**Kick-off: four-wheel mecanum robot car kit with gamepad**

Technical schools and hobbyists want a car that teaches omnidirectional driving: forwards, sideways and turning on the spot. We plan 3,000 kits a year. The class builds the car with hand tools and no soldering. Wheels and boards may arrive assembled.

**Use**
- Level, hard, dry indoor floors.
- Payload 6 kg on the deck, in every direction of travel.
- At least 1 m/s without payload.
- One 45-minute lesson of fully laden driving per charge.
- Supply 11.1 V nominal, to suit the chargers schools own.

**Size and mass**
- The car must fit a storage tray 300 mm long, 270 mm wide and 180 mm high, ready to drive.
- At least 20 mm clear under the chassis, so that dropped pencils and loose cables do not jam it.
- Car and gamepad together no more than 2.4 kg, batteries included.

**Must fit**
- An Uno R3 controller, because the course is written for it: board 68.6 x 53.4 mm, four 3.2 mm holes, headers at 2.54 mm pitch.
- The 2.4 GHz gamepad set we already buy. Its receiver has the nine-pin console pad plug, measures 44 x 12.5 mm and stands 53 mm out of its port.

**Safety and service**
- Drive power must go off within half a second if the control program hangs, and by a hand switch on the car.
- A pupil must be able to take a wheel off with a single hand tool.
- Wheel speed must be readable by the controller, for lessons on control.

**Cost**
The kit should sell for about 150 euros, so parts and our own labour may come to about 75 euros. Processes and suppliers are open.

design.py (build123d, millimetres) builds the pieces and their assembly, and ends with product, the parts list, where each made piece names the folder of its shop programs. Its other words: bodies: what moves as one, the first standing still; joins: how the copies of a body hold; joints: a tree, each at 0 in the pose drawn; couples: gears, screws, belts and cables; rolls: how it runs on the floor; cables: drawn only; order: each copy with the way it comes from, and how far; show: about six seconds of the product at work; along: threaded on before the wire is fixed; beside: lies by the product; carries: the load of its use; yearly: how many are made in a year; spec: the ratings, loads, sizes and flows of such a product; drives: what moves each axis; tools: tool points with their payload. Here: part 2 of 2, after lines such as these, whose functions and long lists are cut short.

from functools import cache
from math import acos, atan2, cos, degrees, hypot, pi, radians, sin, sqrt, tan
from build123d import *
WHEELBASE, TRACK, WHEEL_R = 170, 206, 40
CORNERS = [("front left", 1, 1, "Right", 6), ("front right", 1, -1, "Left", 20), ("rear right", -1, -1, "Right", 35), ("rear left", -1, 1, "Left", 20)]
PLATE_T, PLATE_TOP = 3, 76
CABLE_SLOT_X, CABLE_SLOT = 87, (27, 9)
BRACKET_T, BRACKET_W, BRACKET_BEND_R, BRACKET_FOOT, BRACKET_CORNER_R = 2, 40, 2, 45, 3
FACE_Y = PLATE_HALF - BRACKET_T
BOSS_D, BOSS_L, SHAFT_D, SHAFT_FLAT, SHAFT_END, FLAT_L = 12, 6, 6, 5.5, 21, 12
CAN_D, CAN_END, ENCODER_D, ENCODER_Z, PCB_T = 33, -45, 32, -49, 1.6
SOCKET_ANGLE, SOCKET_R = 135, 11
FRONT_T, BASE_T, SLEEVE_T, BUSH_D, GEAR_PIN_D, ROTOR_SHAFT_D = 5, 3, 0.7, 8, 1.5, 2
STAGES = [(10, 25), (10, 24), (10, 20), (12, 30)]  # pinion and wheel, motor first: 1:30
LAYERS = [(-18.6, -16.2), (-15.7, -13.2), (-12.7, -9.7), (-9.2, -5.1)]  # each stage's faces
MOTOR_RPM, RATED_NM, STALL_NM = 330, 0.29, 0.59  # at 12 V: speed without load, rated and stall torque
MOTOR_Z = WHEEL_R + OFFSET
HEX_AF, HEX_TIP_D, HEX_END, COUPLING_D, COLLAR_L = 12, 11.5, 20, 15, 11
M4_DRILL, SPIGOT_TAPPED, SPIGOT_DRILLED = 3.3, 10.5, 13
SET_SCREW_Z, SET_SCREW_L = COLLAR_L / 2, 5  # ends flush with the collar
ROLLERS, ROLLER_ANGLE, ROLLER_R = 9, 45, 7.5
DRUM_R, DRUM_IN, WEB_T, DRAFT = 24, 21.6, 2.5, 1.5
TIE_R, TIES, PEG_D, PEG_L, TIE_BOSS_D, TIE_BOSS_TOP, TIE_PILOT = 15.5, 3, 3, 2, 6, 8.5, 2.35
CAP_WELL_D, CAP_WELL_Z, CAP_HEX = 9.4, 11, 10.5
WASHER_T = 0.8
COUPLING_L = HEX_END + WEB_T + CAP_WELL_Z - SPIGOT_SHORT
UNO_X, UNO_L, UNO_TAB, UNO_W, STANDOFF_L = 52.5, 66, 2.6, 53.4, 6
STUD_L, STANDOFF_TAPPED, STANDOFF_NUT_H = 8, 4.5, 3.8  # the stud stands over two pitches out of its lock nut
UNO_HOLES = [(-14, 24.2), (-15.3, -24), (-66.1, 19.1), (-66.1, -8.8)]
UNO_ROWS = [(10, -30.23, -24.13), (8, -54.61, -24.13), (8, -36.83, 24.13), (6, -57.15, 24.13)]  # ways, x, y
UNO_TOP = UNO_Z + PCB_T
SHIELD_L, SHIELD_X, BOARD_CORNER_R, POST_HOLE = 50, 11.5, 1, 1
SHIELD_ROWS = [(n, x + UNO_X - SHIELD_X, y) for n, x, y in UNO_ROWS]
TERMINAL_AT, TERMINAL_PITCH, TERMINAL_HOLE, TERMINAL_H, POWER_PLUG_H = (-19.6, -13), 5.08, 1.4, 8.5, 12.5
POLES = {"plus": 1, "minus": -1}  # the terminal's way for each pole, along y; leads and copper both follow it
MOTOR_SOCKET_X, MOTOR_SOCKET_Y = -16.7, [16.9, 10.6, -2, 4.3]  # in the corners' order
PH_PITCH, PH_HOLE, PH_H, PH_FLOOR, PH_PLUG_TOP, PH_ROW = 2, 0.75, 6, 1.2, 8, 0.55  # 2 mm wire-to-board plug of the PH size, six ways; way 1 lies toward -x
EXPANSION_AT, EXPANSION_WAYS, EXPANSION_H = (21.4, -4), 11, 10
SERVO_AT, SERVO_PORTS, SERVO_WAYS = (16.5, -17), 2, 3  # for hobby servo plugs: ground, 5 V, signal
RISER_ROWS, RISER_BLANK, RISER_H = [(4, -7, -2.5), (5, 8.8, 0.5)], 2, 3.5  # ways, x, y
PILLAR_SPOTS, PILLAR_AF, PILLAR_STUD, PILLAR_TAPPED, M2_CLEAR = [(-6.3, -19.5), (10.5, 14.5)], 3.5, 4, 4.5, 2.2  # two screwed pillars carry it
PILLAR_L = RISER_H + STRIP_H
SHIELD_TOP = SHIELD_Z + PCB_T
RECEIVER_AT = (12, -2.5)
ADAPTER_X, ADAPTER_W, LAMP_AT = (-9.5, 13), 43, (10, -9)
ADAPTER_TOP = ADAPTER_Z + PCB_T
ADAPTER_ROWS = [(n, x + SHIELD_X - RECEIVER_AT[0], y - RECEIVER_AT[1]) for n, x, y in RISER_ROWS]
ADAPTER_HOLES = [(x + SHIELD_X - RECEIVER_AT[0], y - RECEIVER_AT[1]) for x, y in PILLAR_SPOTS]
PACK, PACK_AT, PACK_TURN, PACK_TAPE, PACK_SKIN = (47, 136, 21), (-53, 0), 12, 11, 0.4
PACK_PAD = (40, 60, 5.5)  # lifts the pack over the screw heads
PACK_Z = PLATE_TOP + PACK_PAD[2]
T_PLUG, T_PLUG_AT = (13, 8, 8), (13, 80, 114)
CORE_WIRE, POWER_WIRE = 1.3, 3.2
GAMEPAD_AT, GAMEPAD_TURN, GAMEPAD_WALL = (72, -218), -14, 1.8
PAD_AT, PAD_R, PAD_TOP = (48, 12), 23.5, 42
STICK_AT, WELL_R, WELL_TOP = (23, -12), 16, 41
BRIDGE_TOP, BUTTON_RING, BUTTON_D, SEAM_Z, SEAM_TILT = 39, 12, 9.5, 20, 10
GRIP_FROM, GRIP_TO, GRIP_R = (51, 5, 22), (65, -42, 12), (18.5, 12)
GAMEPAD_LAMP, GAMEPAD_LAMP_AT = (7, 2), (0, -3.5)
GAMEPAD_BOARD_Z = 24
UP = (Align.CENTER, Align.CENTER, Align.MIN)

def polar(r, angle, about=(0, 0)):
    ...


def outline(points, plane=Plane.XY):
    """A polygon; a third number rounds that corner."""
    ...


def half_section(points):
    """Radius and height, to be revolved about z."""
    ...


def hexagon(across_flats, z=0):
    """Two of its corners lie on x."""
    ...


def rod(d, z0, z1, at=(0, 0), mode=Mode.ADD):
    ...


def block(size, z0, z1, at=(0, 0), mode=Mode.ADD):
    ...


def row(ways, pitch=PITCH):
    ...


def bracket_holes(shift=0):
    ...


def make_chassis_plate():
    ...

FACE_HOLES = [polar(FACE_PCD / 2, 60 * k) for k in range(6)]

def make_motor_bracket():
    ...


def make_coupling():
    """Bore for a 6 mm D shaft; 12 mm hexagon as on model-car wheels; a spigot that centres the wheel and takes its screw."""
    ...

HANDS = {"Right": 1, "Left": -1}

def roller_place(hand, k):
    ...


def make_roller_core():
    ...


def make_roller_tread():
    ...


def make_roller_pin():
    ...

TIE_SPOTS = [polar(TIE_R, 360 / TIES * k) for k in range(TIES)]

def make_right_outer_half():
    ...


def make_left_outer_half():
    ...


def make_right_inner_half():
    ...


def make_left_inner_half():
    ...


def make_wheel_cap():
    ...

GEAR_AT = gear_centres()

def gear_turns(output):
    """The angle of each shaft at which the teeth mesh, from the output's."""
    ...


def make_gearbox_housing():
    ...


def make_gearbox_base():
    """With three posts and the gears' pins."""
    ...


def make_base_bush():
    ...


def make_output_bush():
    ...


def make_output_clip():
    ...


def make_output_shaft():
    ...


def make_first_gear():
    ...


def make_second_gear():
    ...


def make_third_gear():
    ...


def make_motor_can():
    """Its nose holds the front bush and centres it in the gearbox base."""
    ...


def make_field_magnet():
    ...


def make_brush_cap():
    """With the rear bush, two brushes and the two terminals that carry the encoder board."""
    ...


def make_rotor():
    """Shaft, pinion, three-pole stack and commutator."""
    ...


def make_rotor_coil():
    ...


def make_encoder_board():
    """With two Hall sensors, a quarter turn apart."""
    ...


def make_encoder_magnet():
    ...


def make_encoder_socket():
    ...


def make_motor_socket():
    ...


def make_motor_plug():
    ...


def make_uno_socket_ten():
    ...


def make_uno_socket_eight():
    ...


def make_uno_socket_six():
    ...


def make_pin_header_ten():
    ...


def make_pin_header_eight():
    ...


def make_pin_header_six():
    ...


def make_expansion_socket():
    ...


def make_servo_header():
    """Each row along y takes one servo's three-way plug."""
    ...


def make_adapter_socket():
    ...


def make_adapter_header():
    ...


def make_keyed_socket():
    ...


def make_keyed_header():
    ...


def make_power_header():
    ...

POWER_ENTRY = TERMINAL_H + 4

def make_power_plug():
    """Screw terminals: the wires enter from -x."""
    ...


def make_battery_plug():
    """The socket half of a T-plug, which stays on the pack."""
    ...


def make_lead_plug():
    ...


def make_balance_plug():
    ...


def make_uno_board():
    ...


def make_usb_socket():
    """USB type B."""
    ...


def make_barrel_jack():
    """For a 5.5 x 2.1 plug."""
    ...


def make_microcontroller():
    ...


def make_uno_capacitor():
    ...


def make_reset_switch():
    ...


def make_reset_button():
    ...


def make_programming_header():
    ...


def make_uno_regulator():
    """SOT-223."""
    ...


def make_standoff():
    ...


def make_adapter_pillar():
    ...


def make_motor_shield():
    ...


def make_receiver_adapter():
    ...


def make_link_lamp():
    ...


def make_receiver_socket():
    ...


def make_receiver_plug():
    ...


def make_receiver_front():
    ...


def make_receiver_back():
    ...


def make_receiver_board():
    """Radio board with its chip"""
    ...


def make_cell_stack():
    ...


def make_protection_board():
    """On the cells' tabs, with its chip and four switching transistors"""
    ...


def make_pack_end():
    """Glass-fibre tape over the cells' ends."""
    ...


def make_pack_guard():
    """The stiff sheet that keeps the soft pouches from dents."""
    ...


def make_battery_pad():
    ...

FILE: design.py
# ======== Gamepad (bought whole
def about_pad(side):
    return [Pos(side * PAD_AT[0], PAD_AT[1]) * Rot(0, 0, 90 * k) * Pos(BUTTON_RING - (side < 0) * 2.5, 0) for k in range(4)]


ARROW = [(-5, 0, 1), (-1.5, -4, 1), (5, -4, 1.5), (5, 4, 1.5), (-1.5, 4, 1)]
MENU_KEYS, START_KEY = [(-12, 13), (0, 2)], [(8, 10.3, 0.8), (17.5, 13, 0.6), (8, 15.7, 0.8)]
SHOULDER_Y, SHOULDER_Z = 41, (30.5, 14)
SEAM = Plane((0, 0, SEAM_Z), x_dir=(1, 0, 0), z_dir=(0, -sin(radians(SEAM_TILT)), cos(radians(SEAM_TILT))))


def gamepad_form(wall):
    """The outside, or with a wall the room within."""
    def rounded(size, z0, z1, at, edge):
        with BuildPart() as lump:
            if isinstance(size, tuple):
                block([v - 2 * wall for v in size], z0 + wall, z1 - wall, at)
                fillet(lump.edges(), edge - wall)
            else:
                r = size - wall
                with Locations(at):
                    add(revolve(half_section([(0, z0 + wall), (r, z0 + wall, 7 - wall), (r, z1 - wall, max(edge - wall, 0.3)), (0, z1 - wall)]), Axis.Z, mode=Mode.PRIVATE))
        return lump.part

    start, end = Vector(GRIP_FROM), Vector(GRIP_TO)
    length, big, small = (end - start).length, GRIP_R[0] - wall, GRIP_R[1] - wall
    with BuildPart() as grip:
        with BuildSketch(Plane.XZ):
            with BuildLine():
                tip = ThreePointArc((0, length + small), *[polar(small, a, (0, length)) for a in (50, 12)])
                flank = TangentArc(tip @ 1, (big, 0), tangent=tip % 1)
                heel = TangentArc(flank @ 1, (big * 0.45, -big * 0.85), tangent=flank % 1)
                Polyline(heel @ 1, (0, -big * 0.85), tip @ 0)
            make_face()
        revolve(axis=Axis.Z)
    with BuildPart() as form:
        add(rounded(PAD_R, 15, PAD_TOP, PAD_AT, 1.2))
        add(rounded(WELL_R, 10, WELL_TOP, STICK_AT, 2.5))
        add(rounded((25, 28), 0, BRIDGE_TOP - 0.5, (PAD_AT[0], SHOULDER_Y - 14), 5))
        with Locations(Plane(start, z_dir=end - start)):
            add(grip.part)
        mirror(about=Plane.YZ)
        add(rounded((2 * PAD_AT[0] - 8, 38), 9, BRIDGE_TOP, (0, 10), 4))
    return form.part


@cache
def gamepad_case():
    with BuildPart() as case:
        add(gamepad_form(0))
        add(gamepad_form(GAMEPAD_WALL), mode=Mode.SUBTRACT)
        with BuildSketch(Plane.XY.offset(BRIDGE_TOP - 3)):
            with Locations(*about_pad(1)):
                Circle(BUTTON_D / 2)
            with Locations(*about_pad(-1)):
                add(outline(ARROW))
            with Locations(*MENU_KEYS):
                RectangleRounded(7.5, 4, 1)
            add(outline(START_KEY))
            with Locations(GAMEPAD_LAMP_AT):
                SlotOverall(*GAMEPAD_LAMP)
            with Locations(STICK_AT, (-STICK_AT[0], STICK_AT[1])):
                Circle(11)
        extrude(amount=10, mode=Mode.SUBTRACT)
        with BuildSketch(Plane.XZ.offset(-SHOULDER_Y)), Locations(*[(side * PAD_AT[0], z) for side in (1, -1) for z in SHOULDER_Z[:1]]):
            RectangleRounded(14, 5, 1.5)
        extrude(amount=GAMEPAD_WALL + 0.5, mode=Mode.SUBTRACT)
        with BuildSketch(Plane.XZ.offset(-SHOULDER_Y)), Locations(*[(side * PAD_AT[0], z) for side in (1, -1) for z in SHOULDER_Z[1:]]):
            RectangleRounded(14, 11, 1.5)
        extrude(amount=GAMEPAD_WALL + 0.5, mode=Mode.SUBTRACT)
    return case.part


def make_gamepad_top():
    with BuildPart() as shell:
        add(gamepad_case())
        split(bisect_by=SEAM, keep=Keep.TOP)
    return shell.part


def make_gamepad_bottom():
    with BuildPart() as shell:
        add(gamepad_case())
        split(bisect_by=SEAM, keep=Keep.BOTTOM)
        for x in (-26, 26):
            block((2, 22), 9 + GAMEPAD_WALL, GAMEPAD_BOARD_Z, (x, 13))  # end walls of the cell bay, which carry the board
    return shell.part


def make_gamepad_board():
    with BuildPart() as board:
        with BuildSketch(Plane.XY.offset(GAMEPAD_BOARD_Z)):
            with Locations((0, 10)):
                Rectangle(2 * PAD_AT[0], 30)
            for side in (1, -1):
                with Locations((side * PAD_AT[0], PAD_AT[1])):
                    Circle(PAD_R - 5)
                with Locations((side * STICK_AT[0], STICK_AT[1] + 2)):
                    Rectangle(16, 20)
        extrude(amount=PCB_T)
    return board.part


def make_contact_mat():
    with BuildPart() as mat:
        rod(2 * PAD_R - 12, GAMEPAD_BOARD_Z + PCB_T, GAMEPAD_BOARD_Z + PCB_T + 1.5)
        with PolarLocations(BUTTON_RING - 1, 4), Locations((0, 0, GAMEPAD_BOARD_Z + PCB_T)):
            Cone(5.5, 3.5, 6, align=UP)
    return mat.part


KEY_FOOT = GAMEPAD_BOARD_Z + PCB_T + 6


def make_round_button():
    with BuildPart() as button:
        rod(BUTTON_D, KEY_FOOT, PAD_TOP + 3)
        fillet(button.edges().sort_by(Axis.Z)[-1], 1.2)
    return button.part


def make_arrow_button():
    with BuildPart() as button:
        extrude(outline(ARROW, Plane.XY.offset(KEY_FOOT)), amount=PAD_TOP + 2.6 - KEY_FOOT)
        fillet(button.edges().group_by(Axis.Z)[-1], 0.7)
    return button.part


def make_menu_button():
    with BuildPart() as button:
        with BuildSketch(Plane.XY.offset(GAMEPAD_BOARD_Z + PCB_T)):
            RectangleRounded(7.5, 4, 1)
        extrude(amount=BRIDGE_TOP + 1.6 - GAMEPAD_BOARD_Z - PCB_T)
        fillet(button.edges().group_by(Axis.Z)[-1], 0.6)
    return button.part


def make_start_button():
    with BuildPart() as button:
        extrude(outline(START_KEY, Plane.XY.offset(GAMEPAD_BOARD_Z + PCB_T)), amount=BRIDGE_TOP + 1.6 - GAMEPAD_BOARD_Z - PCB_T)
        fillet(button.edges().group_by(Axis.Z)[-1], 0.4)
    return button.part


def make_gamepad_lens():
    """Leads the light of the mode lamp up from the board."""
    with BuildPart() as lens:
        with BuildSketch(Plane.XY.offset(GAMEPAD_BOARD_Z + PCB_T)):
            SlotOverall(*GAMEPAD_LAMP)
        extrude(amount=BRIDGE_TOP - 0.3 - GAMEPAD_BOARD_Z - PCB_T)
    return lens.part


def shoulder_key(high):
    with BuildPart() as button:
        with BuildSketch(Plane.XZ.offset(GAMEPAD_WALL)):
            RectangleRounded(14, high, 1.5)
        extrude(amount=-GAMEPAD_WALL - 3)
        fillet(button.edges().group_by(Axis.Y)[-1], 1)
    return button.part


def make_shoulder_button():
    return shoulder_key(5)


def make_trigger_button():
    return shoulder_key(11)


def make_stick_module():
    with BuildPart() as module:
        block((14, 14), GAMEPAD_BOARD_Z + PCB_T, WELL_TOP - 5)
    return module.part


def make_thumb_stick():
    foot = WELL_TOP - 5
    with BuildPart() as stick:
        with BuildSketch(Plane.XZ):
            with BuildLine():
                skirt = Polyline((0, foot), (10.8, foot), (10.8, WELL_TOP))
                dome = ThreePointArc(skirt @ 1, (8, WELL_TOP + 3.4), (4.5, WELL_TOP + 5))
                neck = Polyline(dome @ 1, (4.5, WELL_TOP + 8), (8.2, WELL_TOP + 8.5))
                rim = ThreePointArc(neck @ 1, (9.6, WELL_TOP + 10.3), (8.2, WELL_TOP + 12.2))
                crown = ThreePointArc(rim @ 1, (4, WELL_TOP + 13.4), (0, WELL_TOP + 13.7))
                Line(crown @ 1, (0, foot))
            make_face()
        revolve(axis=Axis.Z)
    return stick.part


def make_gamepad_cell():
    with BuildPart() as cell:
        rod(10.3, 0, 43.1)
        rod(3.7, 43.1, 44.3)
    return cell.part


# ======== Standard fasteners
def screw(d, length, head_d, head_h, key=0):
    """With a hexagon socket of that key, or else a pan head with a cross recess."""
    with BuildPart() as fastener:
        crown = 0.1 * d if key else 0.5 * head_h
        revolve(half_section([(0, -length), (0.4 * d, -length), (d / 2, 0.1 * d - length), (d / 2, 0), (head_d / 2, 0), (head_d / 2, head_h, crown), (0, head_h)]), Axis.Z)
        if key:
            extrude(hexagon(key, head_h), amount=-0.55 * head_h, mode=Mode.SUBTRACT)
        else:
            for size in ((0.55 * head_d, 0.12 * head_d), (0.12 * head_d, 0.55 * head_d)):
                block(size, 0.45 * head_h, head_h, mode=Mode.SUBTRACT)
    return fastener.part


def lock_nut(d, across_flats, body, high):
    """With a nylon insert in its crown."""
    with BuildPart() as fastener:
        extrude(hexagon(across_flats), amount=body)
        with Locations((0, 0, body)):
            Cone(0.47 * across_flats, 0.4 * across_flats, high - body, align=UP)
        rod(d, 0, high, mode=Mode.SUBTRACT)
    return fastener.part


def make_bracket_screw():
    return screw(3, 10, 5.5, 3, 2.5)


def make_bracket_nut():
    return lock_nut(3, 5.5, 2.4, 4)


def make_face_screw():
    return screw(3, 6, 5.6, 2.4)


def make_wheel_screw():
    return screw(4, 10, 8, 3.1)


def make_tie_screw():
    return screw(2.9, 9.5, 5.5, 2.4)


def make_board_screw():
    return screw(2.5, 5, 4.5, 2.5, 2)


def make_standoff_nut():
    return lock_nut(2.5, 5, 2.3, STANDOFF_NUT_H)


def make_adapter_screw():
    return screw(2, 5, 4, 1.6)


def make_pillar_nut():
    with BuildPart() as fastener:
        extrude(hexagon(4), amount=1.6)
        rod(2, 0, 1.6, mode=Mode.SUBTRACT)
    return fastener.part


def make_wheel_washer():
    with BuildPart() as washer:
        rod(9, 0, WASHER_T)
        rod(4.3, 0, WASHER_T, mode=Mode.SUBTRACT)
    return washer.part


def make_set_screw():
    with BuildPart() as fastener:
        rod(4, -SET_SCREW_L, 0)
        chamfer(fastener.edges().sort_by(Axis.Z)[0], 0.45)
        extrude(hexagon(2), amount=-2, mode=Mode.SUBTRACT)
    return fastener.part


# ======== Places
MOTORS = [Plane((sx * WHEELBASE / 2, sy * FACE_Y, MOTOR_Z), x_dir=(-sy, 0, 0), z_dir=(0, sy, 0)).location for _, sx, sy, _, _ in CORNERS]
SHAFTS = [[motor * Pos(*at) * Rot(0, 0, turn) for at, turn in zip(GEAR_AT, gear_turns(corner[4]))] for motor, corner in zip(MOTORS, CORNERS)]
WHEELS = [shafts[4] * Pos(0, 0, TRACK / 2 - FACE_Y) for shafts in SHAFTS]
COUPLINGS = [wheel * Pos(0, 0, -WEB_T - HEX_END) for wheel in WHEELS]
ROLLER_PLACES = [wheel * roller_place(corner[3], k) for wheel, corner in zip(WHEELS, CORNERS) for k in range(ROLLERS)]
ENCODER_SOCKETS = [motor * Rot(0, 0, SOCKET_ANGLE - 90) * Pos(0, SOCKET_R, ENCODER_Z) * Rot(0, 180, 0) for motor in MOTORS]
UNO = Pos(UNO_X, 0, UNO_TOP)
SHIELD = Pos(SHIELD_X, 0, SHIELD_TOP)
MOTOR_SOCKETS = [SHIELD * Pos(MOTOR_SOCKET_X, y) for y in MOTOR_SOCKET_Y]
TERMINAL = SHIELD * Pos(*TERMINAL_AT)
ADAPTER = Pos(*RECEIVER_AT, ADAPTER_TOP)
BATTERY = Pos(*PACK_AT, PACK_Z) * Rot(0, 0, PACK_TURN)
T_PLUG_PLACE = Plane(T_PLUG_AT, x_dir=(1, -1, 0), z_dir=(-0.3, -0.3, 1)).location
BALANCE_PLACE = BATTERY * Pos(-10, PACK[1] / 2 + 16, 8) * Rot(-90, 0, 0)
GAMEPAD = Pos(*GAMEPAD_AT) * Rot(0, 0, GAMEPAD_TURN)
ACROSS, OVER = Rot(0, 0, 90), Rot(180, 0, 0)
BELOW = Pos(0, 0, -PCB_T)


def at_each(places, piece):
    return [place * piece for place in places]


def of_hand(hand):
    return [wheel for wheel, corner in zip(WHEELS, CORNERS) if corner[3] == hand]


def on_rows(frame, rows, ways):
    return [frame * Pos(x, y) for n, x, y in rows if n == ways]


def pair(x, y, z=0):
    return [GAMEPAD * Pos(side * x, y, z) for side in (1, -1)]


if __name__ == "__main__":
    assembly = Compound(children=[
        Pos(0, 0, PLATE_TOP - PLATE_T) * make_chassis_plate(),  # Chassis plate-1
        *at_each(MOTORS, make_motor_bracket()),  # Motor bracket
        *at_each([Pos(x, y, PLATE_TOP) for x, y in bracket_holes()], make_bracket_screw()),  # Bracket screw
        *at_each([Pos(x, y, PLATE_TOP - PLATE_T - BRACKET_T) * OVER for x, y in bracket_holes()], make_bracket_nut()),  # Bracket nut
        *at_each([m * Pos(*at, BRACKET_T) for m in MOTORS for at in FACE_HOLES], make_face_screw()),  # Face screw
        *at_each(MOTORS, make_gearbox_housing()),  # Gearbox housing
        *at_each(MOTORS, make_gearbox_base()),  # Gearbox base
        *at_each([m * Pos(*GEAR_AT[4]) for m in MOTORS], make_output_bush()),  # Output bush
        *at_each([m * Pos(*GEAR_AT[4]) for m in MOTORS], make_base_bush()),  # Base bush
        *at_each(MOTORS, make_motor_can()),  # Motor can
        *at_each([m * Rot(0, 0, a) for m in MOTORS for a in (25, 205)], make_field_magnet()),  # Field magnet
        *at_each(MOTORS, make_brush_cap()),  # Brush cap
        *at_each(MOTORS, make_encoder_board()),  # Encoder board
        *at_each(ENCODER_SOCKETS, make_encoder_socket()),  # Encoder socket
        *at_each([s[0] for s in SHAFTS], make_rotor()),  # Rotor
        *at_each([s[0] * Rot(0, 0, 120 * k) for s in SHAFTS for k in range(3)], make_rotor_coil()),  # Rotor coil
        *at_each([s[0] for s in SHAFTS], make_encoder_magnet()),  # Encoder magnet
        *at_each([s[1] for s in SHAFTS], make_first_gear()),  # First gear
        *at_each([s[2] for s in SHAFTS], make_second_gear()),  # Second gear
        *at_each([s[3] for s in SHAFTS], make_third_gear()),  # Third gear
        *at_each([s[4] for s in SHAFTS], make_output_shaft()),  # Output shaft
        *at_each([s[4] for s in SHAFTS], make_output_clip()),  # Output clip
        *at_each(COUPLINGS, make_coupling()),  # Coupling
        *at_each([c * Pos(SHAFT_FLAT - SHAFT_D / 2 + SET_SCREW_L, 0, SET_SCREW_Z) * Rot(0, 90, 0) for c in COUPLINGS], make_set_screw()),  # Set screw
        *at_each(of_hand("Right"), make_right_outer_half()),  # Right outer half
        *at_each(of_hand("Left"), make_left_outer_half()),  # Left outer half
        *at_each([w * OVER for w in of_hand("Right")], make_right_inner_half()),  # Right inner half
        *at_each([w * OVER for w in of_hand("Left")], make_left_inner_half()),  # Left inner half
        *at_each([w * Pos(*at, WEB_T) for w in WHEELS for at in TIE_SPOTS], make_tie_screw()),  # Tie screw
        *at_each(ROLLER_PLACES, make_roller_core()),  # Roller core
        *at_each(ROLLER_PLACES, make_roller_tread()),  # Roller tread
        *at_each(ROLLER_PLACES, make_roller_pin()),  # Roller pin
        *at_each(WHEELS, make_wheel_cap()),  # Wheel cap
        *at_each([w * Pos(0, 0, CAP_WELL_Z) for w in WHEELS], make_wheel_washer()),  # Wheel washer
        *at_each([w * Pos(0, 0, CAP_WELL_Z + WASHER_T) for w in WHEELS], make_wheel_screw()),  # Wheel screw
        *at_each([Pos(UNO_X + x, y, PLATE_TOP) for x, y in UNO_HOLES], make_standoff()),  # Standoff
        *at_each([Pos(UNO_X + x, y, PLATE_TOP - PLATE_T) * OVER for x, y in UNO_HOLES], make_standoff_nut()),  # Standoff nut
        *at_each([UNO * Pos(*at) for at in UNO_HOLES], make_board_screw()),  # Board screw
        UNO * BELOW * make_uno_board(),  # Uno board-1
        UNO * Pos(-1.8, -11.4) * make_usb_socket(),  # USB socket-1
        UNO * Pos(1.8, 19) * make_barrel_jack(),  # Barrel jack-1
        UNO * Pos(-45.5, 10.3) * make_microcontroller(),  # Microcontroller-1
        *at_each([UNO * Pos(x, 17.5) for x in (-16.8, -24)], make_uno_capacitor()),  # Uno capacitor
        UNO * Pos(-7.5, 8.5) * make_uno_regulator(),  # Uno regulator-1
        UNO * Pos(-6, -22.5) * make_reset_switch(),  # Reset switch-1
        UNO * Pos(-6, -22.5) * make_reset_button(),  # Reset button-1
        *at_each([UNO * Pos(-64.9, -1.3), UNO * Pos(-18.3, -18.8) * ACROSS], make_programming_header()),  # Programming header
        *at_each(on_rows(UNO, UNO_ROWS, 10), make_uno_socket_ten()),  # Uno socket ten
        *at_each(on_rows(UNO, UNO_ROWS, 8), make_uno_socket_eight()),  # Uno socket eight
        *at_each(on_rows(UNO, UNO_ROWS, 6), make_uno_socket_six()),  # Uno socket six
        SHIELD * BELOW * make_motor_shield(),  # Motor shield-1
        *at_each(on_rows(SHIELD * BELOW, SHIELD_ROWS, 10), make_pin_header_ten()),  # Pin header ten
        *at_each(on_rows(SHIELD * BELOW, SHIELD_ROWS, 8), make_pin_header_eight()),  # Pin header eight
        *at_each(on_rows(SHIELD * BELOW, SHIELD_ROWS, 6), make_pin_header_six()),  # Pin header six
        SHIELD * Pos(*EXPANSION_AT) * ACROSS * make_expansion_socket(),  # Expansion socket-1
        SHIELD * Pos(*SERVO_AT) * make_servo_header(),  # Servo header-1
        SHIELD * Pos(*RISER_ROWS[0][1:]) * ACROSS * make_adapter_socket(),  # Adapter socket-1
        SHIELD * Pos(*RISER_ROWS[1][1:]) * ACROSS * make_keyed_socket(),  # Keyed socket-1
        *at_each([SHIELD * Pos(*at) for at in PILLAR_SPOTS], make_adapter_pillar()),  # Adapter pillar
        *at_each([SHIELD * BELOW * Pos(*at) * OVER for at in PILLAR_SPOTS], make_pillar_nut()),  # Pillar nut
        *at_each(MOTOR_SOCKETS, make_motor_socket()),  # Motor socket
        *at_each(ENCODER_SOCKETS + MOTOR_SOCKETS, make_motor_plug()),  # Motor plug
        TERMINAL * make_power_header(),  # Power header-1
        TERMINAL * make_power_plug(),  # Power plug-1
        ADAPTER * BELOW * make_receiver_adapter(),  # Receiver adapter-1
        ADAPTER * BELOW * Pos(*ADAPTER_ROWS[0][1:]) * ACROSS * make_adapter_header(),  # Adapter header-1
        ADAPTER * BELOW * Pos(*ADAPTER_ROWS[1][1:]) * ACROSS * make_keyed_header(),  # Keyed header-1
        *at_each([ADAPTER * Pos(*at) for at in ADAPTER_HOLES], make_adapter_screw()),  # Adapter screw
        ADAPTER * Pos(*LAMP_AT) * make_link_lamp(),  # Link lamp-1
        ADAPTER * make_receiver_socket(),  # Receiver socket-1
        ADAPTER * make_receiver_plug(),  # Receiver plug-1
        ADAPTER * make_receiver_front(),  # Receiver front-1
        ADAPTER * make_receiver_back(),  # Receiver back-1
        ADAPTER * make_receiver_board(),  # Receiver board-1
        BATTERY * Pos(0, 0, -PACK_PAD[2]) * make_battery_pad(),  # Battery pad-1
        BATTERY * make_cell_stack(),  # Cell stack-1
        BATTERY * make_protection_board(),  # Protection board-1
        *at_each([BATTERY * Rot(0, 0, a) for a in (0, 180)], make_pack_end()),  # Pack end
        *at_each([BATTERY * Pos(0, 0, z) for z in (0, PACK[2] - PACK_SKIN)], make_pack_guard()),  # Pack guard
        T_PLUG_PLACE * make_battery_plug(),  # Battery plug-1
        T_PLUG_PLACE * make_lead_plug(),  # Lead plug-1
        BALANCE_PLACE * make_balance_plug(),  # Balance plug-1
        GAMEPAD * make_gamepad_bottom(),  # Gamepad bottom-1
        GAMEPAD * make_gamepad_top(),  # Gamepad top-1
        GAMEPAD * make_gamepad_board(),  # Gamepad board-1
        *at_each([GAMEPAD * Pos(-22, y, 14.15 + GAMEPAD_WALL) * Rot(0, 90, 0) for y in (7.5, 18.5)], make_gamepad_cell()),  # Gamepad cell
        *at_each(pair(*PAD_AT), make_contact_mat()),  # Contact mat
        *at_each([GAMEPAD * p for p in about_pad(1)], make_round_button()),  # Round button
        *at_each([GAMEPAD * p for p in about_pad(-1)], make_arrow_button()),  # Arrow button
        *at_each([GAMEPAD * Pos(*p) for p in MENU_KEYS], make_menu_button()),  # Menu button
        GAMEPAD * make_start_button(),  # Start button-1
        GAMEPAD * Pos(*GAMEPAD_LAMP_AT) * make_gamepad_lens(),  # Gamepad lens-1
        *at_each(pair(PAD_AT[0], SHOULDER_Y, SHOULDER_Z[0]), make_shoulder_button()),  # Shoulder button
        *at_each(pair(PAD_AT[0], SHOULDER_Y, SHOULDER_Z[1]), make_trigger_button()),  # Trigger button
        *at_each(pair(*STICK_AT), make_stick_module()),  # Stick module
        *at_each(pair(*STICK_AT), make_thumb_stick()),  # Thumb stick
    ])


# ======== Product
def point(place, *at):
    return [round(v, 3) for v in (place * Pos(*at)).position]


def way(place, *direction):
    return [round(v, 5) for v in (place * Pos(*direction)).position - place.position]


def copies(name, count, group=0):
    """The group-th set of so many copies of a piece."""
    return [f"{name}-{group * count + k + 1}" for k in range(count)]


def made(folder, material, finish, **more):
    return {"folder": folder, "material": material, "finish": finish, **more}


def bought(name, material, finish, grams, **more):
    return {"bought": name, "material": material, "finish": finish, "grams": grams, **more}


def thread(male, d, pitch, start, end):
    return {"male": male, "d": d, "pitch": pitch, "from": list(start), "to": list(end)}


GEARMOTOR = "gearmotor JGB37-520 12 V 7 W 330 rpm, 1:30 spur gearbox, two-channel Hall encoder with a 3 A socket (TE HPI 2.0 mm)"
CONTROLLER = "Arduino Uno R3 controller board, 7 to 20 V in"
RADIO = "2.4 GHz receiver for a PS2 wireless gamepad, 3.3 V"
LIPO = "protected 3S LiPo battery 11.1 V 3300 mAh, with a 15 A protection board and thermistor"
PAD = "PS2 wireless gamepad 2.4 GHz with two AAA cells"
BLACK, WHITE = "#1b1b1e plastic", "white plastic"

PIECES = {
    "Chassis plate": made("chassis_plate", "aluminium 5052-H32", "black anodised"),
    "Motor bracket": made("motor_bracket", "structural steel S355", "black paint"),
    "Coupling": made("coupling", "brass C360", "brass", threads=[thread(False, 4, 0.7, (0, 0, COUPLING_L), (0, 0, COUPLING_L - SPIGOT_TAPPED)),
                                                                 thread(False, 4, 0.7, (COUPLING_D / 2, 0, SET_SCREW_Z), (SHAFT_D / 2, 0, SET_SCREW_Z))]),
    **{f"{hand} {half} half": made(f"{hand.lower()}_{half}_half", "PA6-GF30", BLACK) for hand in HANDS for half in ("outer", "inner")},
    "Wheel cap": made("wheel_cap", "ABS", "#eceef0 plastic"),
    "Roller core": made("roller_core", "PA6", WHITE),
    "Roller tread": made("roller_tread", "TPU", "black rubber"),
    "Roller pin": made("roller_pin", "bolt steel 23MnB4", "blackened steel"),
    "Motor shield": made("motor_shield", "FR4", "#3f6fb5 plastic"),
    "Receiver adapter": made("receiver_adapter", "FR4", "#1f9a58 plastic"),
    "Bracket screw": {"bought": "ISO4762 M3x10", "finish": "stainless steel"},
    "Bracket nut": {"bought": "ISO10511 M3"},
    "Face screw": {"bought": "ISO7045 M3x6"},
    "Set screw": {"bought": "ISO4026 M4x5"},
    "Tie screw": {"bought": "TAPPING 2.9x9.5"},
    "Wheel washer": {"bought": "ISO7089 M4"},
    "Wheel screw": {"bought": "ISO7045 M4x10"},
    "Board screw": {"bought": "ISO4762 M2.5x5"},
    "Adapter screw": {"bought": "ISO7045 M2x5"},
    "Pillar nut": {"bought": "ISO4032 M2"},
    "Standoff nut": bought("nylon-insert lock nut M2.5, 5 across flats, 3.8 high", "cold-heading steel C10C", "zinc steel", 0.35, threads=[thread(False, 2.5, 0.45, (0, 0, 0), (0, 0, STANDOFF_NUT_H))]),
    "Standoff": bought("blackened brass hexagon standoff M2.5 x 6 + 8, male-female", "brass C360", "black paint", 1.1,
                       threads=[thread(True, 2.5, 0.45, (0, 0, 0), (0, 0, -STUD_L)), thread(False, 2.5, 0.45, (0, 0, STANDOFF_L), (0, 0, STANDOFF_L - STANDOFF_TAPPED))]),
    "Adapter pillar": bought("nickel-plated brass hexagon standoff M2 x 6 + 4, male-female", "brass C360", "nickel", 0.5,
                             threads=[thread(True, 2, 0.4, (0, 0, 0), (0, 0, -PILLAR_STUD)), thread(False, 2, 0.4, (0, 0, PILLAR_L), (0, 0, PILLAR_L - PILLAR_TAPPED))]),
    "Gearbox housing": bought(GEARMOTOR, "zinc", "zinc steel", 42, threads=[thread(False, 3, 0.5, (*at, 0), (*at, -FRONT_T)) for at in FACE_HOLES]),
    "Gearbox base": bought(GEARMOTOR, "zinc", "zinc", 20),
    "Output bush": bought(GEARMOTOR, "sintered bronze", "bronze", 1.5),
    "Base bush": bought(GEARMOTOR, "sintered bronze", "bronze", 0.2),
    "Motor can": bought(GEARMOTOR, "steel DC01", "zinc steel", 24),
    "Field magnet": bought(GEARMOTOR, "ferrite", "dark grey plastic", 8),
    "Brush cap": bought(GEARMOTOR, "PA6", BLACK, 2.5),
    "Encoder board": bought(GEARMOTOR, "FR4", "#7f98c4 plastic", 2.5),
    "Encoder socket": bought(GEARMOTOR, "PA6", WHITE, 0.4),
    "Rotor": bought(GEARMOTOR, "electrical steel M400-50A", "steel", 15),
    "Rotor coil": bought(GEARMOTOR, "copper", "copper", 2.5),
    "Encoder magnet": bought(GEARMOTOR, "ferrite", BLACK, 2.5),
    **{f"{which} gear": bought(GEARMOTOR, "sintered steel", "steel", 2.3) for which in ("First", "Second", "Third")},
    "Output shaft": bought(GEARMOTOR, "steel C45", "steel", 12.5),
    "Output clip": bought(GEARMOTOR, "spring steel", "blackened steel", 0.1),
    "Uno board": bought(CONTROLLER, "FR4", "#1d5c9c plastic", 12),
    "USB socket": bought(CONTROLLER, "brass C260", "nickel", 3.5),
    "Barrel jack": bought(CONTROLLER, "brass C260", BLACK, 1.5),
    "Microcontroller": bought(CONTROLLER, "copper", BLACK, 3.5),
    "Uno capacitor": bought(CONTROLLER, "copper", "aluminium", 0.3),
    "Uno regulator": bought(CONTROLLER, "copper", BLACK, 0.1),
    "Reset switch": bought(CONTROLLER, "brass C260", "nickel", 0.2),
    "Reset button": bought(CONTROLLER, "PA6", "#c8404a plastic", 0.02),
    "Programming header": bought(CONTROLLER, "brass C260", BLACK, 0.4),
    **{f"Uno socket {word}": bought(CONTROLLER, "brass C260", BLACK, 0.09 * ways) for word, ways in (("ten", 10), ("eight", 8), ("six", 6))},
    **{f"Pin header {word}": bought(f"pin header 1 x {ways}, 2.54 mm, 3 A", "brass C260", BLACK, 0.06 * ways) for word, ways in (("ten", 10), ("eight", 8), ("six", 6))},
    "Expansion socket": bought("socket header 1 x 11, 2.54 mm, 3 A", "brass C260", BLACK, 1.1),
    "Servo header": bought("pin header 2 x 3, 2.54 mm, 3 A", "brass C260", "nickel", 0.4),
    "Adapter socket": bought("low socket header 1 x 4, 2.54 mm", "brass C260", BLACK, 0.2),
    "Adapter header": bought("short pin header 1 x 4, 2.54 mm", "brass C260", BLACK, 0.2),
    "Keyed socket": bought("low socket header 1 x 5, 2.54 mm, way 3 plugged", "brass C260", BLACK, 0.25),
    "Keyed header": bought("short pin header 1 x 5, 2.54 mm, pin 3 left out", "brass C260", BLACK, 0.2),
    "Motor socket": bought("TE HPI 2.0 mm socket 440054-6, six ways, 3 A", "brass C260", WHITE, 0.4),
    "Motor plug": bought("TE HPI 2.0 mm plug 440129-6 of a six-core flat cable AWG 24, wired one to one, 3 A", "PA6", WHITE, 0.4),
    "Power header": bought("pluggable terminal header, two ways, 5.08 mm, 12 A", "brass C260", BLACK, 1.2),
    "Power plug": bought("pluggable screw terminal, two ways, 5.08 mm, 12 A", "PA6", "#9fdc86 plastic", 3.5),
    "Link lamp": bought("LED 3 mm green, clear body, 20 mA", "brass C260", WHITE, 0.1),
    "Receiver socket": bought("PS2 pad port socket, nine pins, upright", "brass C260", BLACK, 2.5),
    "Receiver plug": bought(RADIO, "ABS", "#26262b plastic", 3),
    "Receiver front": bought(RADIO, "ABS", "#26262b plastic", 4),
    "Receiver back": bought(RADIO, "ABS", "#26262b plastic", 4),
    "Receiver board": bought(RADIO, "FR4", "green plastic", 5),
    "Battery pad": bought("self-adhesive hook-and-loop pad 40 x 60", "fabric", "black fabric", 2),
    "Cell stack": bought(LIPO, "aluminium 1050-H14", "aluminium", 240),
    "Protection board": bought(LIPO, "FR4", "green plastic", 4),
    "Pack end": bought(LIPO, "PET", "#b9bbc4 plastic", 3),
    "Pack guard": bought(LIPO, "PET", "#ee5a48 plastic", 2.5),
    "Battery plug": bought("T-plug socket on the pack's lead, 50 A", "PA6", "#d8303a plastic", 2.5),
    "Lead plug": bought("T-plug on the power lead, 50 A", "PA6", "#d8303a plastic", 2.5),
    "Balance plug": bought("JST XHP-4 plug on the pack's balance lead", "PA6", WHITE, 0.4),
    "Gamepad bottom": bought(PAD, "ABS", "#2a2a2e plastic", 30),
    "Gamepad top": bought(PAD, "ABS", "#2a2a2e plastic", 30),
    "Gamepad board": bought(PAD, "FR4", "green plastic", 16),
    "Gamepad cell": bought(PAD, "steel DC01", "nickel", 11.5),
    "Contact mat": bought(PAD, "silicone", "light grey rubber", 2.8),
    **{f"{which} button": bought(PAD, "ABS", "#48484e plastic", 0.6) for which in ("Round", "Arrow", "Menu", "Start", "Shoulder", "Trigger")},
    "Gamepad lens": bought(PAD, "acrylic", "#5a2a2e plastic", 0.2),
    "Stick module": bought(PAD, "steel DC01", "nickel", 5),
    "Thumb stick": bought(PAD, "ABS", "#48484e plastic", 3),
}

BODIES, JOINTS, COUPLES, JOINS, DRIVES = {"chassis": ["Chassis plate-1"]}, [], [], [], []
ORDER = [{"put": ["Chassis plate-1"]}]
ABOVE, UNDER = {"from": [0, 0, 1], "travel": 80}, {"from": [0, 0, -1], "travel": 60}
TRAIN = ["Rotor", "First gear", "Second gear", "Third gear", "Output shaft"]

for i, (name, _, side, hand, _) in enumerate(CORNERS):
    one = lambda piece: f"{piece}-{i + 1}"
    wheel, outboard, inboard = f"{name} wheel", [0, side, 0], [0, -side, 0]
    outer, inner = (f"{hand} {half} half-{[c[3] for c in CORNERS[:i + 1]].count(hand)}" for half in ("outer", "inner"))
    cores, treads, pins = (copies(f"Roller {piece}", ROLLERS, i) for piece in ("core", "tread", "pin"))
    rotor = [one("Rotor"), one("Encoder magnet"), *copies("Rotor coil", 3, i)]
    stator = [*map(one, ("Gearbox housing", "Gearbox base", "Output bush", "Base bush", "Motor can", "Brush cap", "Encoder board", "Encoder socket")), *copies("Field magnet", 2, i)]

    BODIES[wheel] = [*map(one, ("Output shaft", "Output clip", "Coupling", "Set screw", "Wheel cap", "Wheel washer", "Wheel screw")), outer, inner, *pins, *copies("Tie screw", TIES, i)]
    JOINTS.append({"name": wheel, "type": "hinge", "on": "chassis", "moves": wheel, "at": point(WHEELS[i], 0, 0, 0), "axis": [0, 1, 0]})
    DRIVES.append({"joint": wheel, "by": [one("Motor can"), one("Rotor")], "rated": RATED_NM, "peak": STALL_NM, "speed": MOTOR_RPM * 6, "brake": False})
    shafts = [f"{name} {piece.lower()}" for piece in TRAIN[:4]] + [wheel]
    for stage in (3, 2, 1, 0):
        BODIES[shafts[stage]] = [one(TRAIN[stage])] if stage else rotor
        JOINTS.append({"name": shafts[stage], "type": "hinge", "on": "chassis", "moves": shafts[stage], "at": point(SHAFTS[i][stage], 0, 0, LAYERS[stage][0]), "axis": [0, 1, 0]})
        COUPLES.append({"follows": shafts[stage], "drive": shafts[stage + 1], "ratio": -STAGES[stage][1] / STAGES[stage][0], "between": [one(TRAIN[stage]), one(TRAIN[stage + 1])]})

    build = [{"put": [inner]}, {"put": [outer], "from": outboard, "travel": 40}, {"put": copies("Tie screw", TIES, i), "from": outboard, "travel": 30}]
    for k, place in enumerate(ROLLER_PLACES[i * ROLLERS:(i + 1) * ROLLERS]):
        roller = f"{name} roller {k + 1}"
        BODIES[roller] = [cores[k], treads[k]]
        JOINTS.append({"name": roller, "type": "hinge", "on": wheel, "moves": roller, "at": point(place, 0, 0, 0), "axis": way(place, 0, 0, 1)})
        JOINS += [[treads[k], cores[k], "overmould"], [pins[k], inner, "press"]]
        build += [{"group": roller, "steps": [{"put": [cores[k]]}, {"put": [treads[k]], "from": way(place, 0, 0, 1), "travel": 45}]},
                  {"put": [f"@{roller}"], "from": way(place, 1, 0, 0), "travel": 25}, {"put": [pins[k]], "from": way(place, 0, 0, -1), "travel": 55}]
    JOINS += [[f"Motor plug-{i + 1}", one("Encoder socket"), "press"], [f"Motor plug-{i + 5}", one("Motor socket"), "press"], [one("Motor socket"), "Motor shield-1", "solder"]]
    # Removable thread lock. The wheel screws come with it as a dry patch, so that none runs onto the clamped cap.
    JOINS += [*[[one(fastener), one("Coupling"), "glue"] for fastener in ("Set screw", "Wheel screw")], *[[face_screw, one("Gearbox housing"), "glue"] for face_screw in copies("Face screw", 6, i)]]

    ORDER += [
        {"put": [one("Motor bracket")], **UNDER},
        {"put": copies("Bracket screw", 4, i), **ABOVE},
        {"put": copies("Bracket nut", 4, i), **UNDER},
        {"put": [*stator, *rotor, *map(one, TRAIN[1:]), one("Output clip")], "path": [[0, -side * (SHAFT_END + 2), 0], [0, 0, -60]]},
        {"put": copies("Face screw", 6, i), "from": outboard, "travel": 30},
        {"put": [one("Motor plug")], "path": [[0, -side * 8, 0], [0, 0, -50]]},
        {"put": [one("Coupling")], "from": outboard, "travel": 30},
        {"put": [one("Set screw")], "from": way(COUPLINGS[i], 1, 0, 0), "travel": 12},
        {"group": wheel, "steps": build},
        {"put": [f"@{wheel}"], "from": outboard, "travel": 50},
        *[{"put": [one(piece)], "from": outboard, "travel": 35} for piece in ("Wheel cap", "Wheel washer", "Wheel screw")],
    ]

UNO_SOCKETS = ["Uno socket ten-1", *copies("Uno socket eight", 2), "Uno socket six-1"]
PIN_HEADERS = ["Pin header ten-1", *copies("Pin header eight", 2), "Pin header six-1"]
RISER_SOCKETS, RISER_HEADERS = ["Adapter socket-1", "Keyed socket-1"], ["Adapter header-1", "Keyed header-1"]
SHIELD_SOCKETS = ["Expansion socket-1", "Servo header-1", "Power header-1", *RISER_SOCKETS]
UNO_PARTS = ["Uno board-1", "USB socket-1", "Barrel jack-1", "Microcontroller-1", "Uno regulator-1", "Reset switch-1", "Reset button-1", *copies("Uno capacitor", 2), *copies("Programming header", 2), *UNO_SOCKETS]
GAMEPAD_PARTS = [copy for name, count in (("Gamepad bottom", 1), ("Gamepad top", 1), ("Gamepad board", 1), ("Gamepad cell", 2), ("Contact mat", 2), ("Round button", 4), ("Arrow button", 4),
                                          ("Menu button", 2), ("Start button", 1), ("Gamepad lens", 1), ("Shoulder button", 2), ("Trigger button", 2), ("Stick module", 2), ("Thumb stick", 2)) for copy in copies(name, count)]
JOINS += [
    *[[part, "Uno board-1", "solder"] for part in UNO_PARTS[1:] if part != "Reset button-1"],
    ["Reset button-1", "Reset switch-1", "press"],
    *[[part, "Motor shield-1", "solder"] for part in PIN_HEADERS + SHIELD_SOCKETS],
    *[[part, "Receiver adapter-1", "solder"] for part in ("Receiver socket-1", "Link lamp-1", *RISER_HEADERS)],
    *[[nut, pillar, "glue"] for nut, pillar in zip(copies("Pillar nut", 2), copies("Adapter pillar", 2))],  # removable thread lock
    *[[pins, socket, "press"] for pins, socket in zip(PIN_HEADERS + RISER_HEADERS, UNO_SOCKETS + RISER_SOCKETS)],
    ["Receiver plug-1", "Receiver socket-1", "press"],
    ["Power plug-1", "Power header-1", "press"],
    ["Lead plug-1", "Battery plug-1", "press"],
    ["Battery pad-1", "Chassis plate-1", "glue"],
    ["Pack guard-1", "Battery pad-1", "glue"],
    ["Protection board-1", "Cell stack-1", "solder"],
    *[[part, "Cell stack-1", "glue"] for part in copies("Pack guard", 2) + copies("Pack end", 2)],
]
ORDER += [
    {"put": copies("Standoff", 4), **ABOVE},
    {"put": copies("Standoff nut", 4), **UNDER},
    {"put": UNO_PARTS, **ABOVE},
    {"put": copies("Board screw", 4), **ABOVE},
    {"group": "shield", "steps": [{"put": ["Motor shield-1"]}, {"put": SHIELD_SOCKETS + copies("Motor socket", 4), **ABOVE}, {"put": PIN_HEADERS, **UNDER},
                                  {"put": copies("Adapter pillar", 2), **ABOVE}, {"put": copies("Pillar nut", 2), **UNDER}]},
    {"put": ["@shield"], **ABOVE},
    {"put": ["Power plug-1"], **ABOVE},
    {"put": ["Battery pad-1"], **ABOVE},
    {"put": ["Cell stack-1", "Protection board-1", *copies("Pack end", 2), *copies("Pack guard", 2), "Battery plug-1", "Balance plug-1"], **ABOVE},
    {"put": copies("Motor plug", 4, 1), **ABOVE},
    {"group": "adapter", "steps": [{"put": ["Receiver adapter-1"]}, {"put": RISER_HEADERS, **UNDER}, {"put": ["Receiver socket-1", "Link lamp-1"], **ABOVE}]},
    {"put": ["@adapter"], **ABOVE},
    {"put": copies("Adapter screw", 2), **ABOVE},
    {"put": ["Receiver plug-1", "Receiver front-1", "Receiver back-1", "Receiver board-1"], **ABOVE},
    {"put": ["Lead plug-1"], "from": way(T_PLUG_PLACE, 0, 0, 1), "travel": 20},
    {"put": GAMEPAD_PARTS, **ABOVE},
]


def cable(d, finish, stations):
    return {"d": d, "finish": finish, "through": [["chassis", [round(v, 2) for v in Vector(at)], [round(v, 3) for v in Vector(heading).normalized()]] for at, heading in stations]}


def flat_cable(i, route):
    """Six cores, each from its way of a motor's plug to the same way of the shield's. Each station is a place, a heading and the direction from core 1 to core 6."""
    start, end = ENCODER_SOCKETS[i], MOTOR_SOCKETS[i]
    cores = []
    for k, step in enumerate(row(6, 1)):
        stations = [(point(start, step * PH_PITCH, 0, PH_PLUG_TOP), way(start, 0, 0, 1))]
        for at, heading, across in route:
            square = Vector(across) - Vector(heading).normalized() * Vector(across).dot(Vector(heading).normalized())
            stations.append((Vector(at) + square.normalized() * step * CORE_WIRE, heading))
        stations.append((point(end, step * PH_PITCH, 0, PH_PLUG_TOP), (0, 0, -1)))
        cores.append(cable(CORE_WIRE, "#b9dcf5 plastic" if k in (1, 4) else "#f2f4fa plastic", stations))
    return cores


def down_to_shield(i):
    return (point(MOTOR_SOCKETS[i], 0, 0, PH_PLUG_TOP + 9), (0, 0, -1), way(MOTOR_SOCKETS[i], 1, 0, 0))


SLOT_Z = PLATE_TOP - PLATE_T / 2
ROUTES = [  # the flat cables, in the corners' order
    [((101, 5, 55), (1, -0.5, -0.2), (0.1, 0.5, -0.9)), ((113, 5, 44), (0, 0.2, -1), (-0.6, 0.8, 0.2)), ((98, 6, 31), (-1, -0.1, 0), (-0.1, 1, 0)), ((86, 5, 44), (0, 0, 1), (0, 1, 0)),
     ((CABLE_SLOT_X, 5.5, SLOT_Z), (0.1, 0, 1), (0, 1, 0)), ((99, 10, 102), (0, 0.2, 1), (0, 1, -0.2)), ((66, 30, 132), (-1, 0.3, 0.1), (0.1, 0.6, -0.8)), ((14, 33, 127), (-1, -0.35, -0.1), (0.2, -0.2, -0.9)), down_to_shield(0)],
    [((81, -6.5, 62), (0.5, 0.5, 0.8), (-0.4, 0.9, -0.3)), ((CABLE_SLOT_X, -5.5, SLOT_Z), (0.35, 0, 1), (0, 1, 0)), ((97, -1, 100), (0, 0.2, 1), (0, 1, -0.2)), ((62, 19, 126), (-1, 0.35, 0.1), (0.1, 0.6, -0.8)),
     ((8, 26, 128), (-1, -0.15, 0), (0, -0.2, -1)), down_to_shield(1)],
    [((-89, -5, 61), (0.3, 0.7, 1.4), (-0.2, 0.9, -0.4)), ((-CABLE_SLOT_X - 1, -5.5, SLOT_Z), (0, 0, 1), (0, 1, 0)), ((-87, -7, 106), (0.05, 0, 1), (0, 1, 0)), ((-52, 2, 139), (1, 0.2, 0.25), (-0.2, 1, 0.1)),
     ((-14, 1, 138), (1, -0.2, -0.8), (0.5, 0.7, 0.5)), down_to_shield(2)],
    [((-82, 6, 63), (-1.1, -0.7, 1.4), (0.3, -0.9, -0.2)), ((-CABLE_SLOT_X - 1, 5.5, SLOT_Z), (-0.25, 0, 1), (0, -1, 0)), ((-88, 5, 106), (0.1, 0, 1), (0, -1, 0)), ((-50, 16, 143), (1, 0.25, 0.4), (0, -0.8, 0.6)),
     ((-10, 14, 144), (1, -0.6, -0.9), (0.5, -0.3, 0.8)), down_to_shield(3)],
]


def power_leads(pole, finish):
    """From the pack to its T-plug, and from there to the terminal."""
    plug_out = way(T_PLUG_PLACE, 0, 0, 1)
    upward, outward = Vector(0, 0, 2 * pole), Vector(2 * pole, 0, 0)
    return [
        cable(POWER_WIRE, finish, [(point(BATTERY, 16, PACK[1] / 2, 11 + 2 * pole), way(BATTERY, 0, 1, 0)), (Vector(-32, 89, 95) + upward, (1, 0.1, 0)), (Vector(-8, 90, 87) + upward, (1, 0.2, -0.3)),
                                   (Vector(12, 88, 92) + upward / 2 - outward, (1, -0.4, 1)), (point(T_PLUG_PLACE, -3 * pole, 0, -T_PLUG[2]), plug_out)]),
        cable(POWER_WIRE, finish, [(point(T_PLUG_PLACE, -3 * pole, 0, T_PLUG[2]), plug_out), (Vector(-3, 58, 133) + upward + outward / 2, (-0.5, -1, 0.1)), (Vector(-22, 14, 133) + outward, (-0.25, -1, -0.1)),
                                   (Vector(-28, TERMINAL_AT[1] + 4 + 2 * pole, 122) + outward, (0.15, -0.8, -1)), (point(TERMINAL, -1.9, pole * TERMINAL_PITCH / 2, POWER_ENTRY), (1, 0, 0))]),
    ]


BALANCE_LEAD = [cable(CORE_WIRE, "red plastic" if x > 3 else "black plastic", [(point(BATTERY, x - 10, PACK[1] / 2, 8), way(BATTERY, 0, 1, 0)), (point(BALANCE_PLACE, x, 0, 0), way(BATTERY, 0, 1, 0))]) for x in row(4, 2.5)]
WHEEL_JOINTS = [f"{corner[0]} wheel" for corner in CORNERS]

product = {
    "name": "Four-wheel mecanum robot car kit",
    "yearly": 3000,
    "pieces": PIECES,
    "bodies": BODIES,
    "joins": JOINS,
    "joints": JOINTS,
    "couples": COUPLES,
    "drives": DRIVES,
    "rolls": {"along": [1, 0, 0], "wheels": [[joint, *copies("Roller tread", ROLLERS, i)] for i, joint in enumerate(WHEEL_JOINTS)]},
    "tools": [{"on": "Chassis plate-1", "at": [0, 0, PLATE_TOP], "payload_kg": 6}],
    "carries": [{"on": ["Chassis plate-1"], "newtons": 60}],
    "beside": GAMEPAD_PARTS,
    # VBAT 11.1 to 12.6 V, 6 A at rated torque and 11 A for 0.2 s at a start: pack and its protection board, T-plug, 1.5 mm2 leads, terminal (red to its way toward +y, marked +),
    #   10 A fuse in clips, and a suppressor diode that takes surges and blows the fuse if the leads are crossed; feeds the bridges and the converter.
    # VIN, 0.5 A from VBAT through a resettable fuse and a diode, so that an adapter on the Uno's jack feeds the Uno alone. The Uno makes its own 5 V.
    # +5V, 2 A from the shield's converter: PWM expander, the four encoders, servo header, expansion socket and the 3.3 V regulator.
    # +3V3, 30 mA from that regulator: receiver, lamp, watchdog and the bridges' current reference.
    # Each motor, 1.5 A rated: one DRV8874 behind the expander, on the outer two cores of its flat cable and 3 A plugs. The bridge gives the stall current of 2.75 A for 0.2 s,
    #   then holds a blocked motor at 1.56 A; the four currents' mean goes to A3. The inner four cores carry the encoder's supply, and its channels to D2 to D7, A1 and A2.
    # Receiver: nine-pin socket, adapter with 2k2 in each line, D10 to D13. Servos: D8 and D9. Pack voltage: divider to A0, warning lamp on the expander.
    # Stop: the slide switch at the shield's edge cuts all four bridges, and so does a watchdog 0.2 s after the Uno's last poll of the receiver. There is no brake or fan.
    # The flat cables pass the plate in slots with tumbled edges, without grommets.
    "cables": [*[core for i, route in enumerate(ROUTES) for core in flat_cable(i, route)], *power_leads(POLES["plus"], "#e8483c plastic"), *power_leads(POLES["minus"], "black rubber"), *BALANCE_LEAD],
    "order": ORDER,
    "show": [{"move": {"roll": 300}, "seconds": 2}, {"move": {"roll": -200}, "seconds": 2.5}, {"move": {"roll": 0}, "seconds": 1.5}],
    # The mass is an estimate from the parts, with the gamepad.
    "spec": {"grams": 2300, "volts": 11.1, "mates": [["Motor bracket-1", "PCD 31"]], "loads": [{"joint": joint, "newton_metres": STALL_NM} for joint in WHEEL_JOINTS]},
}
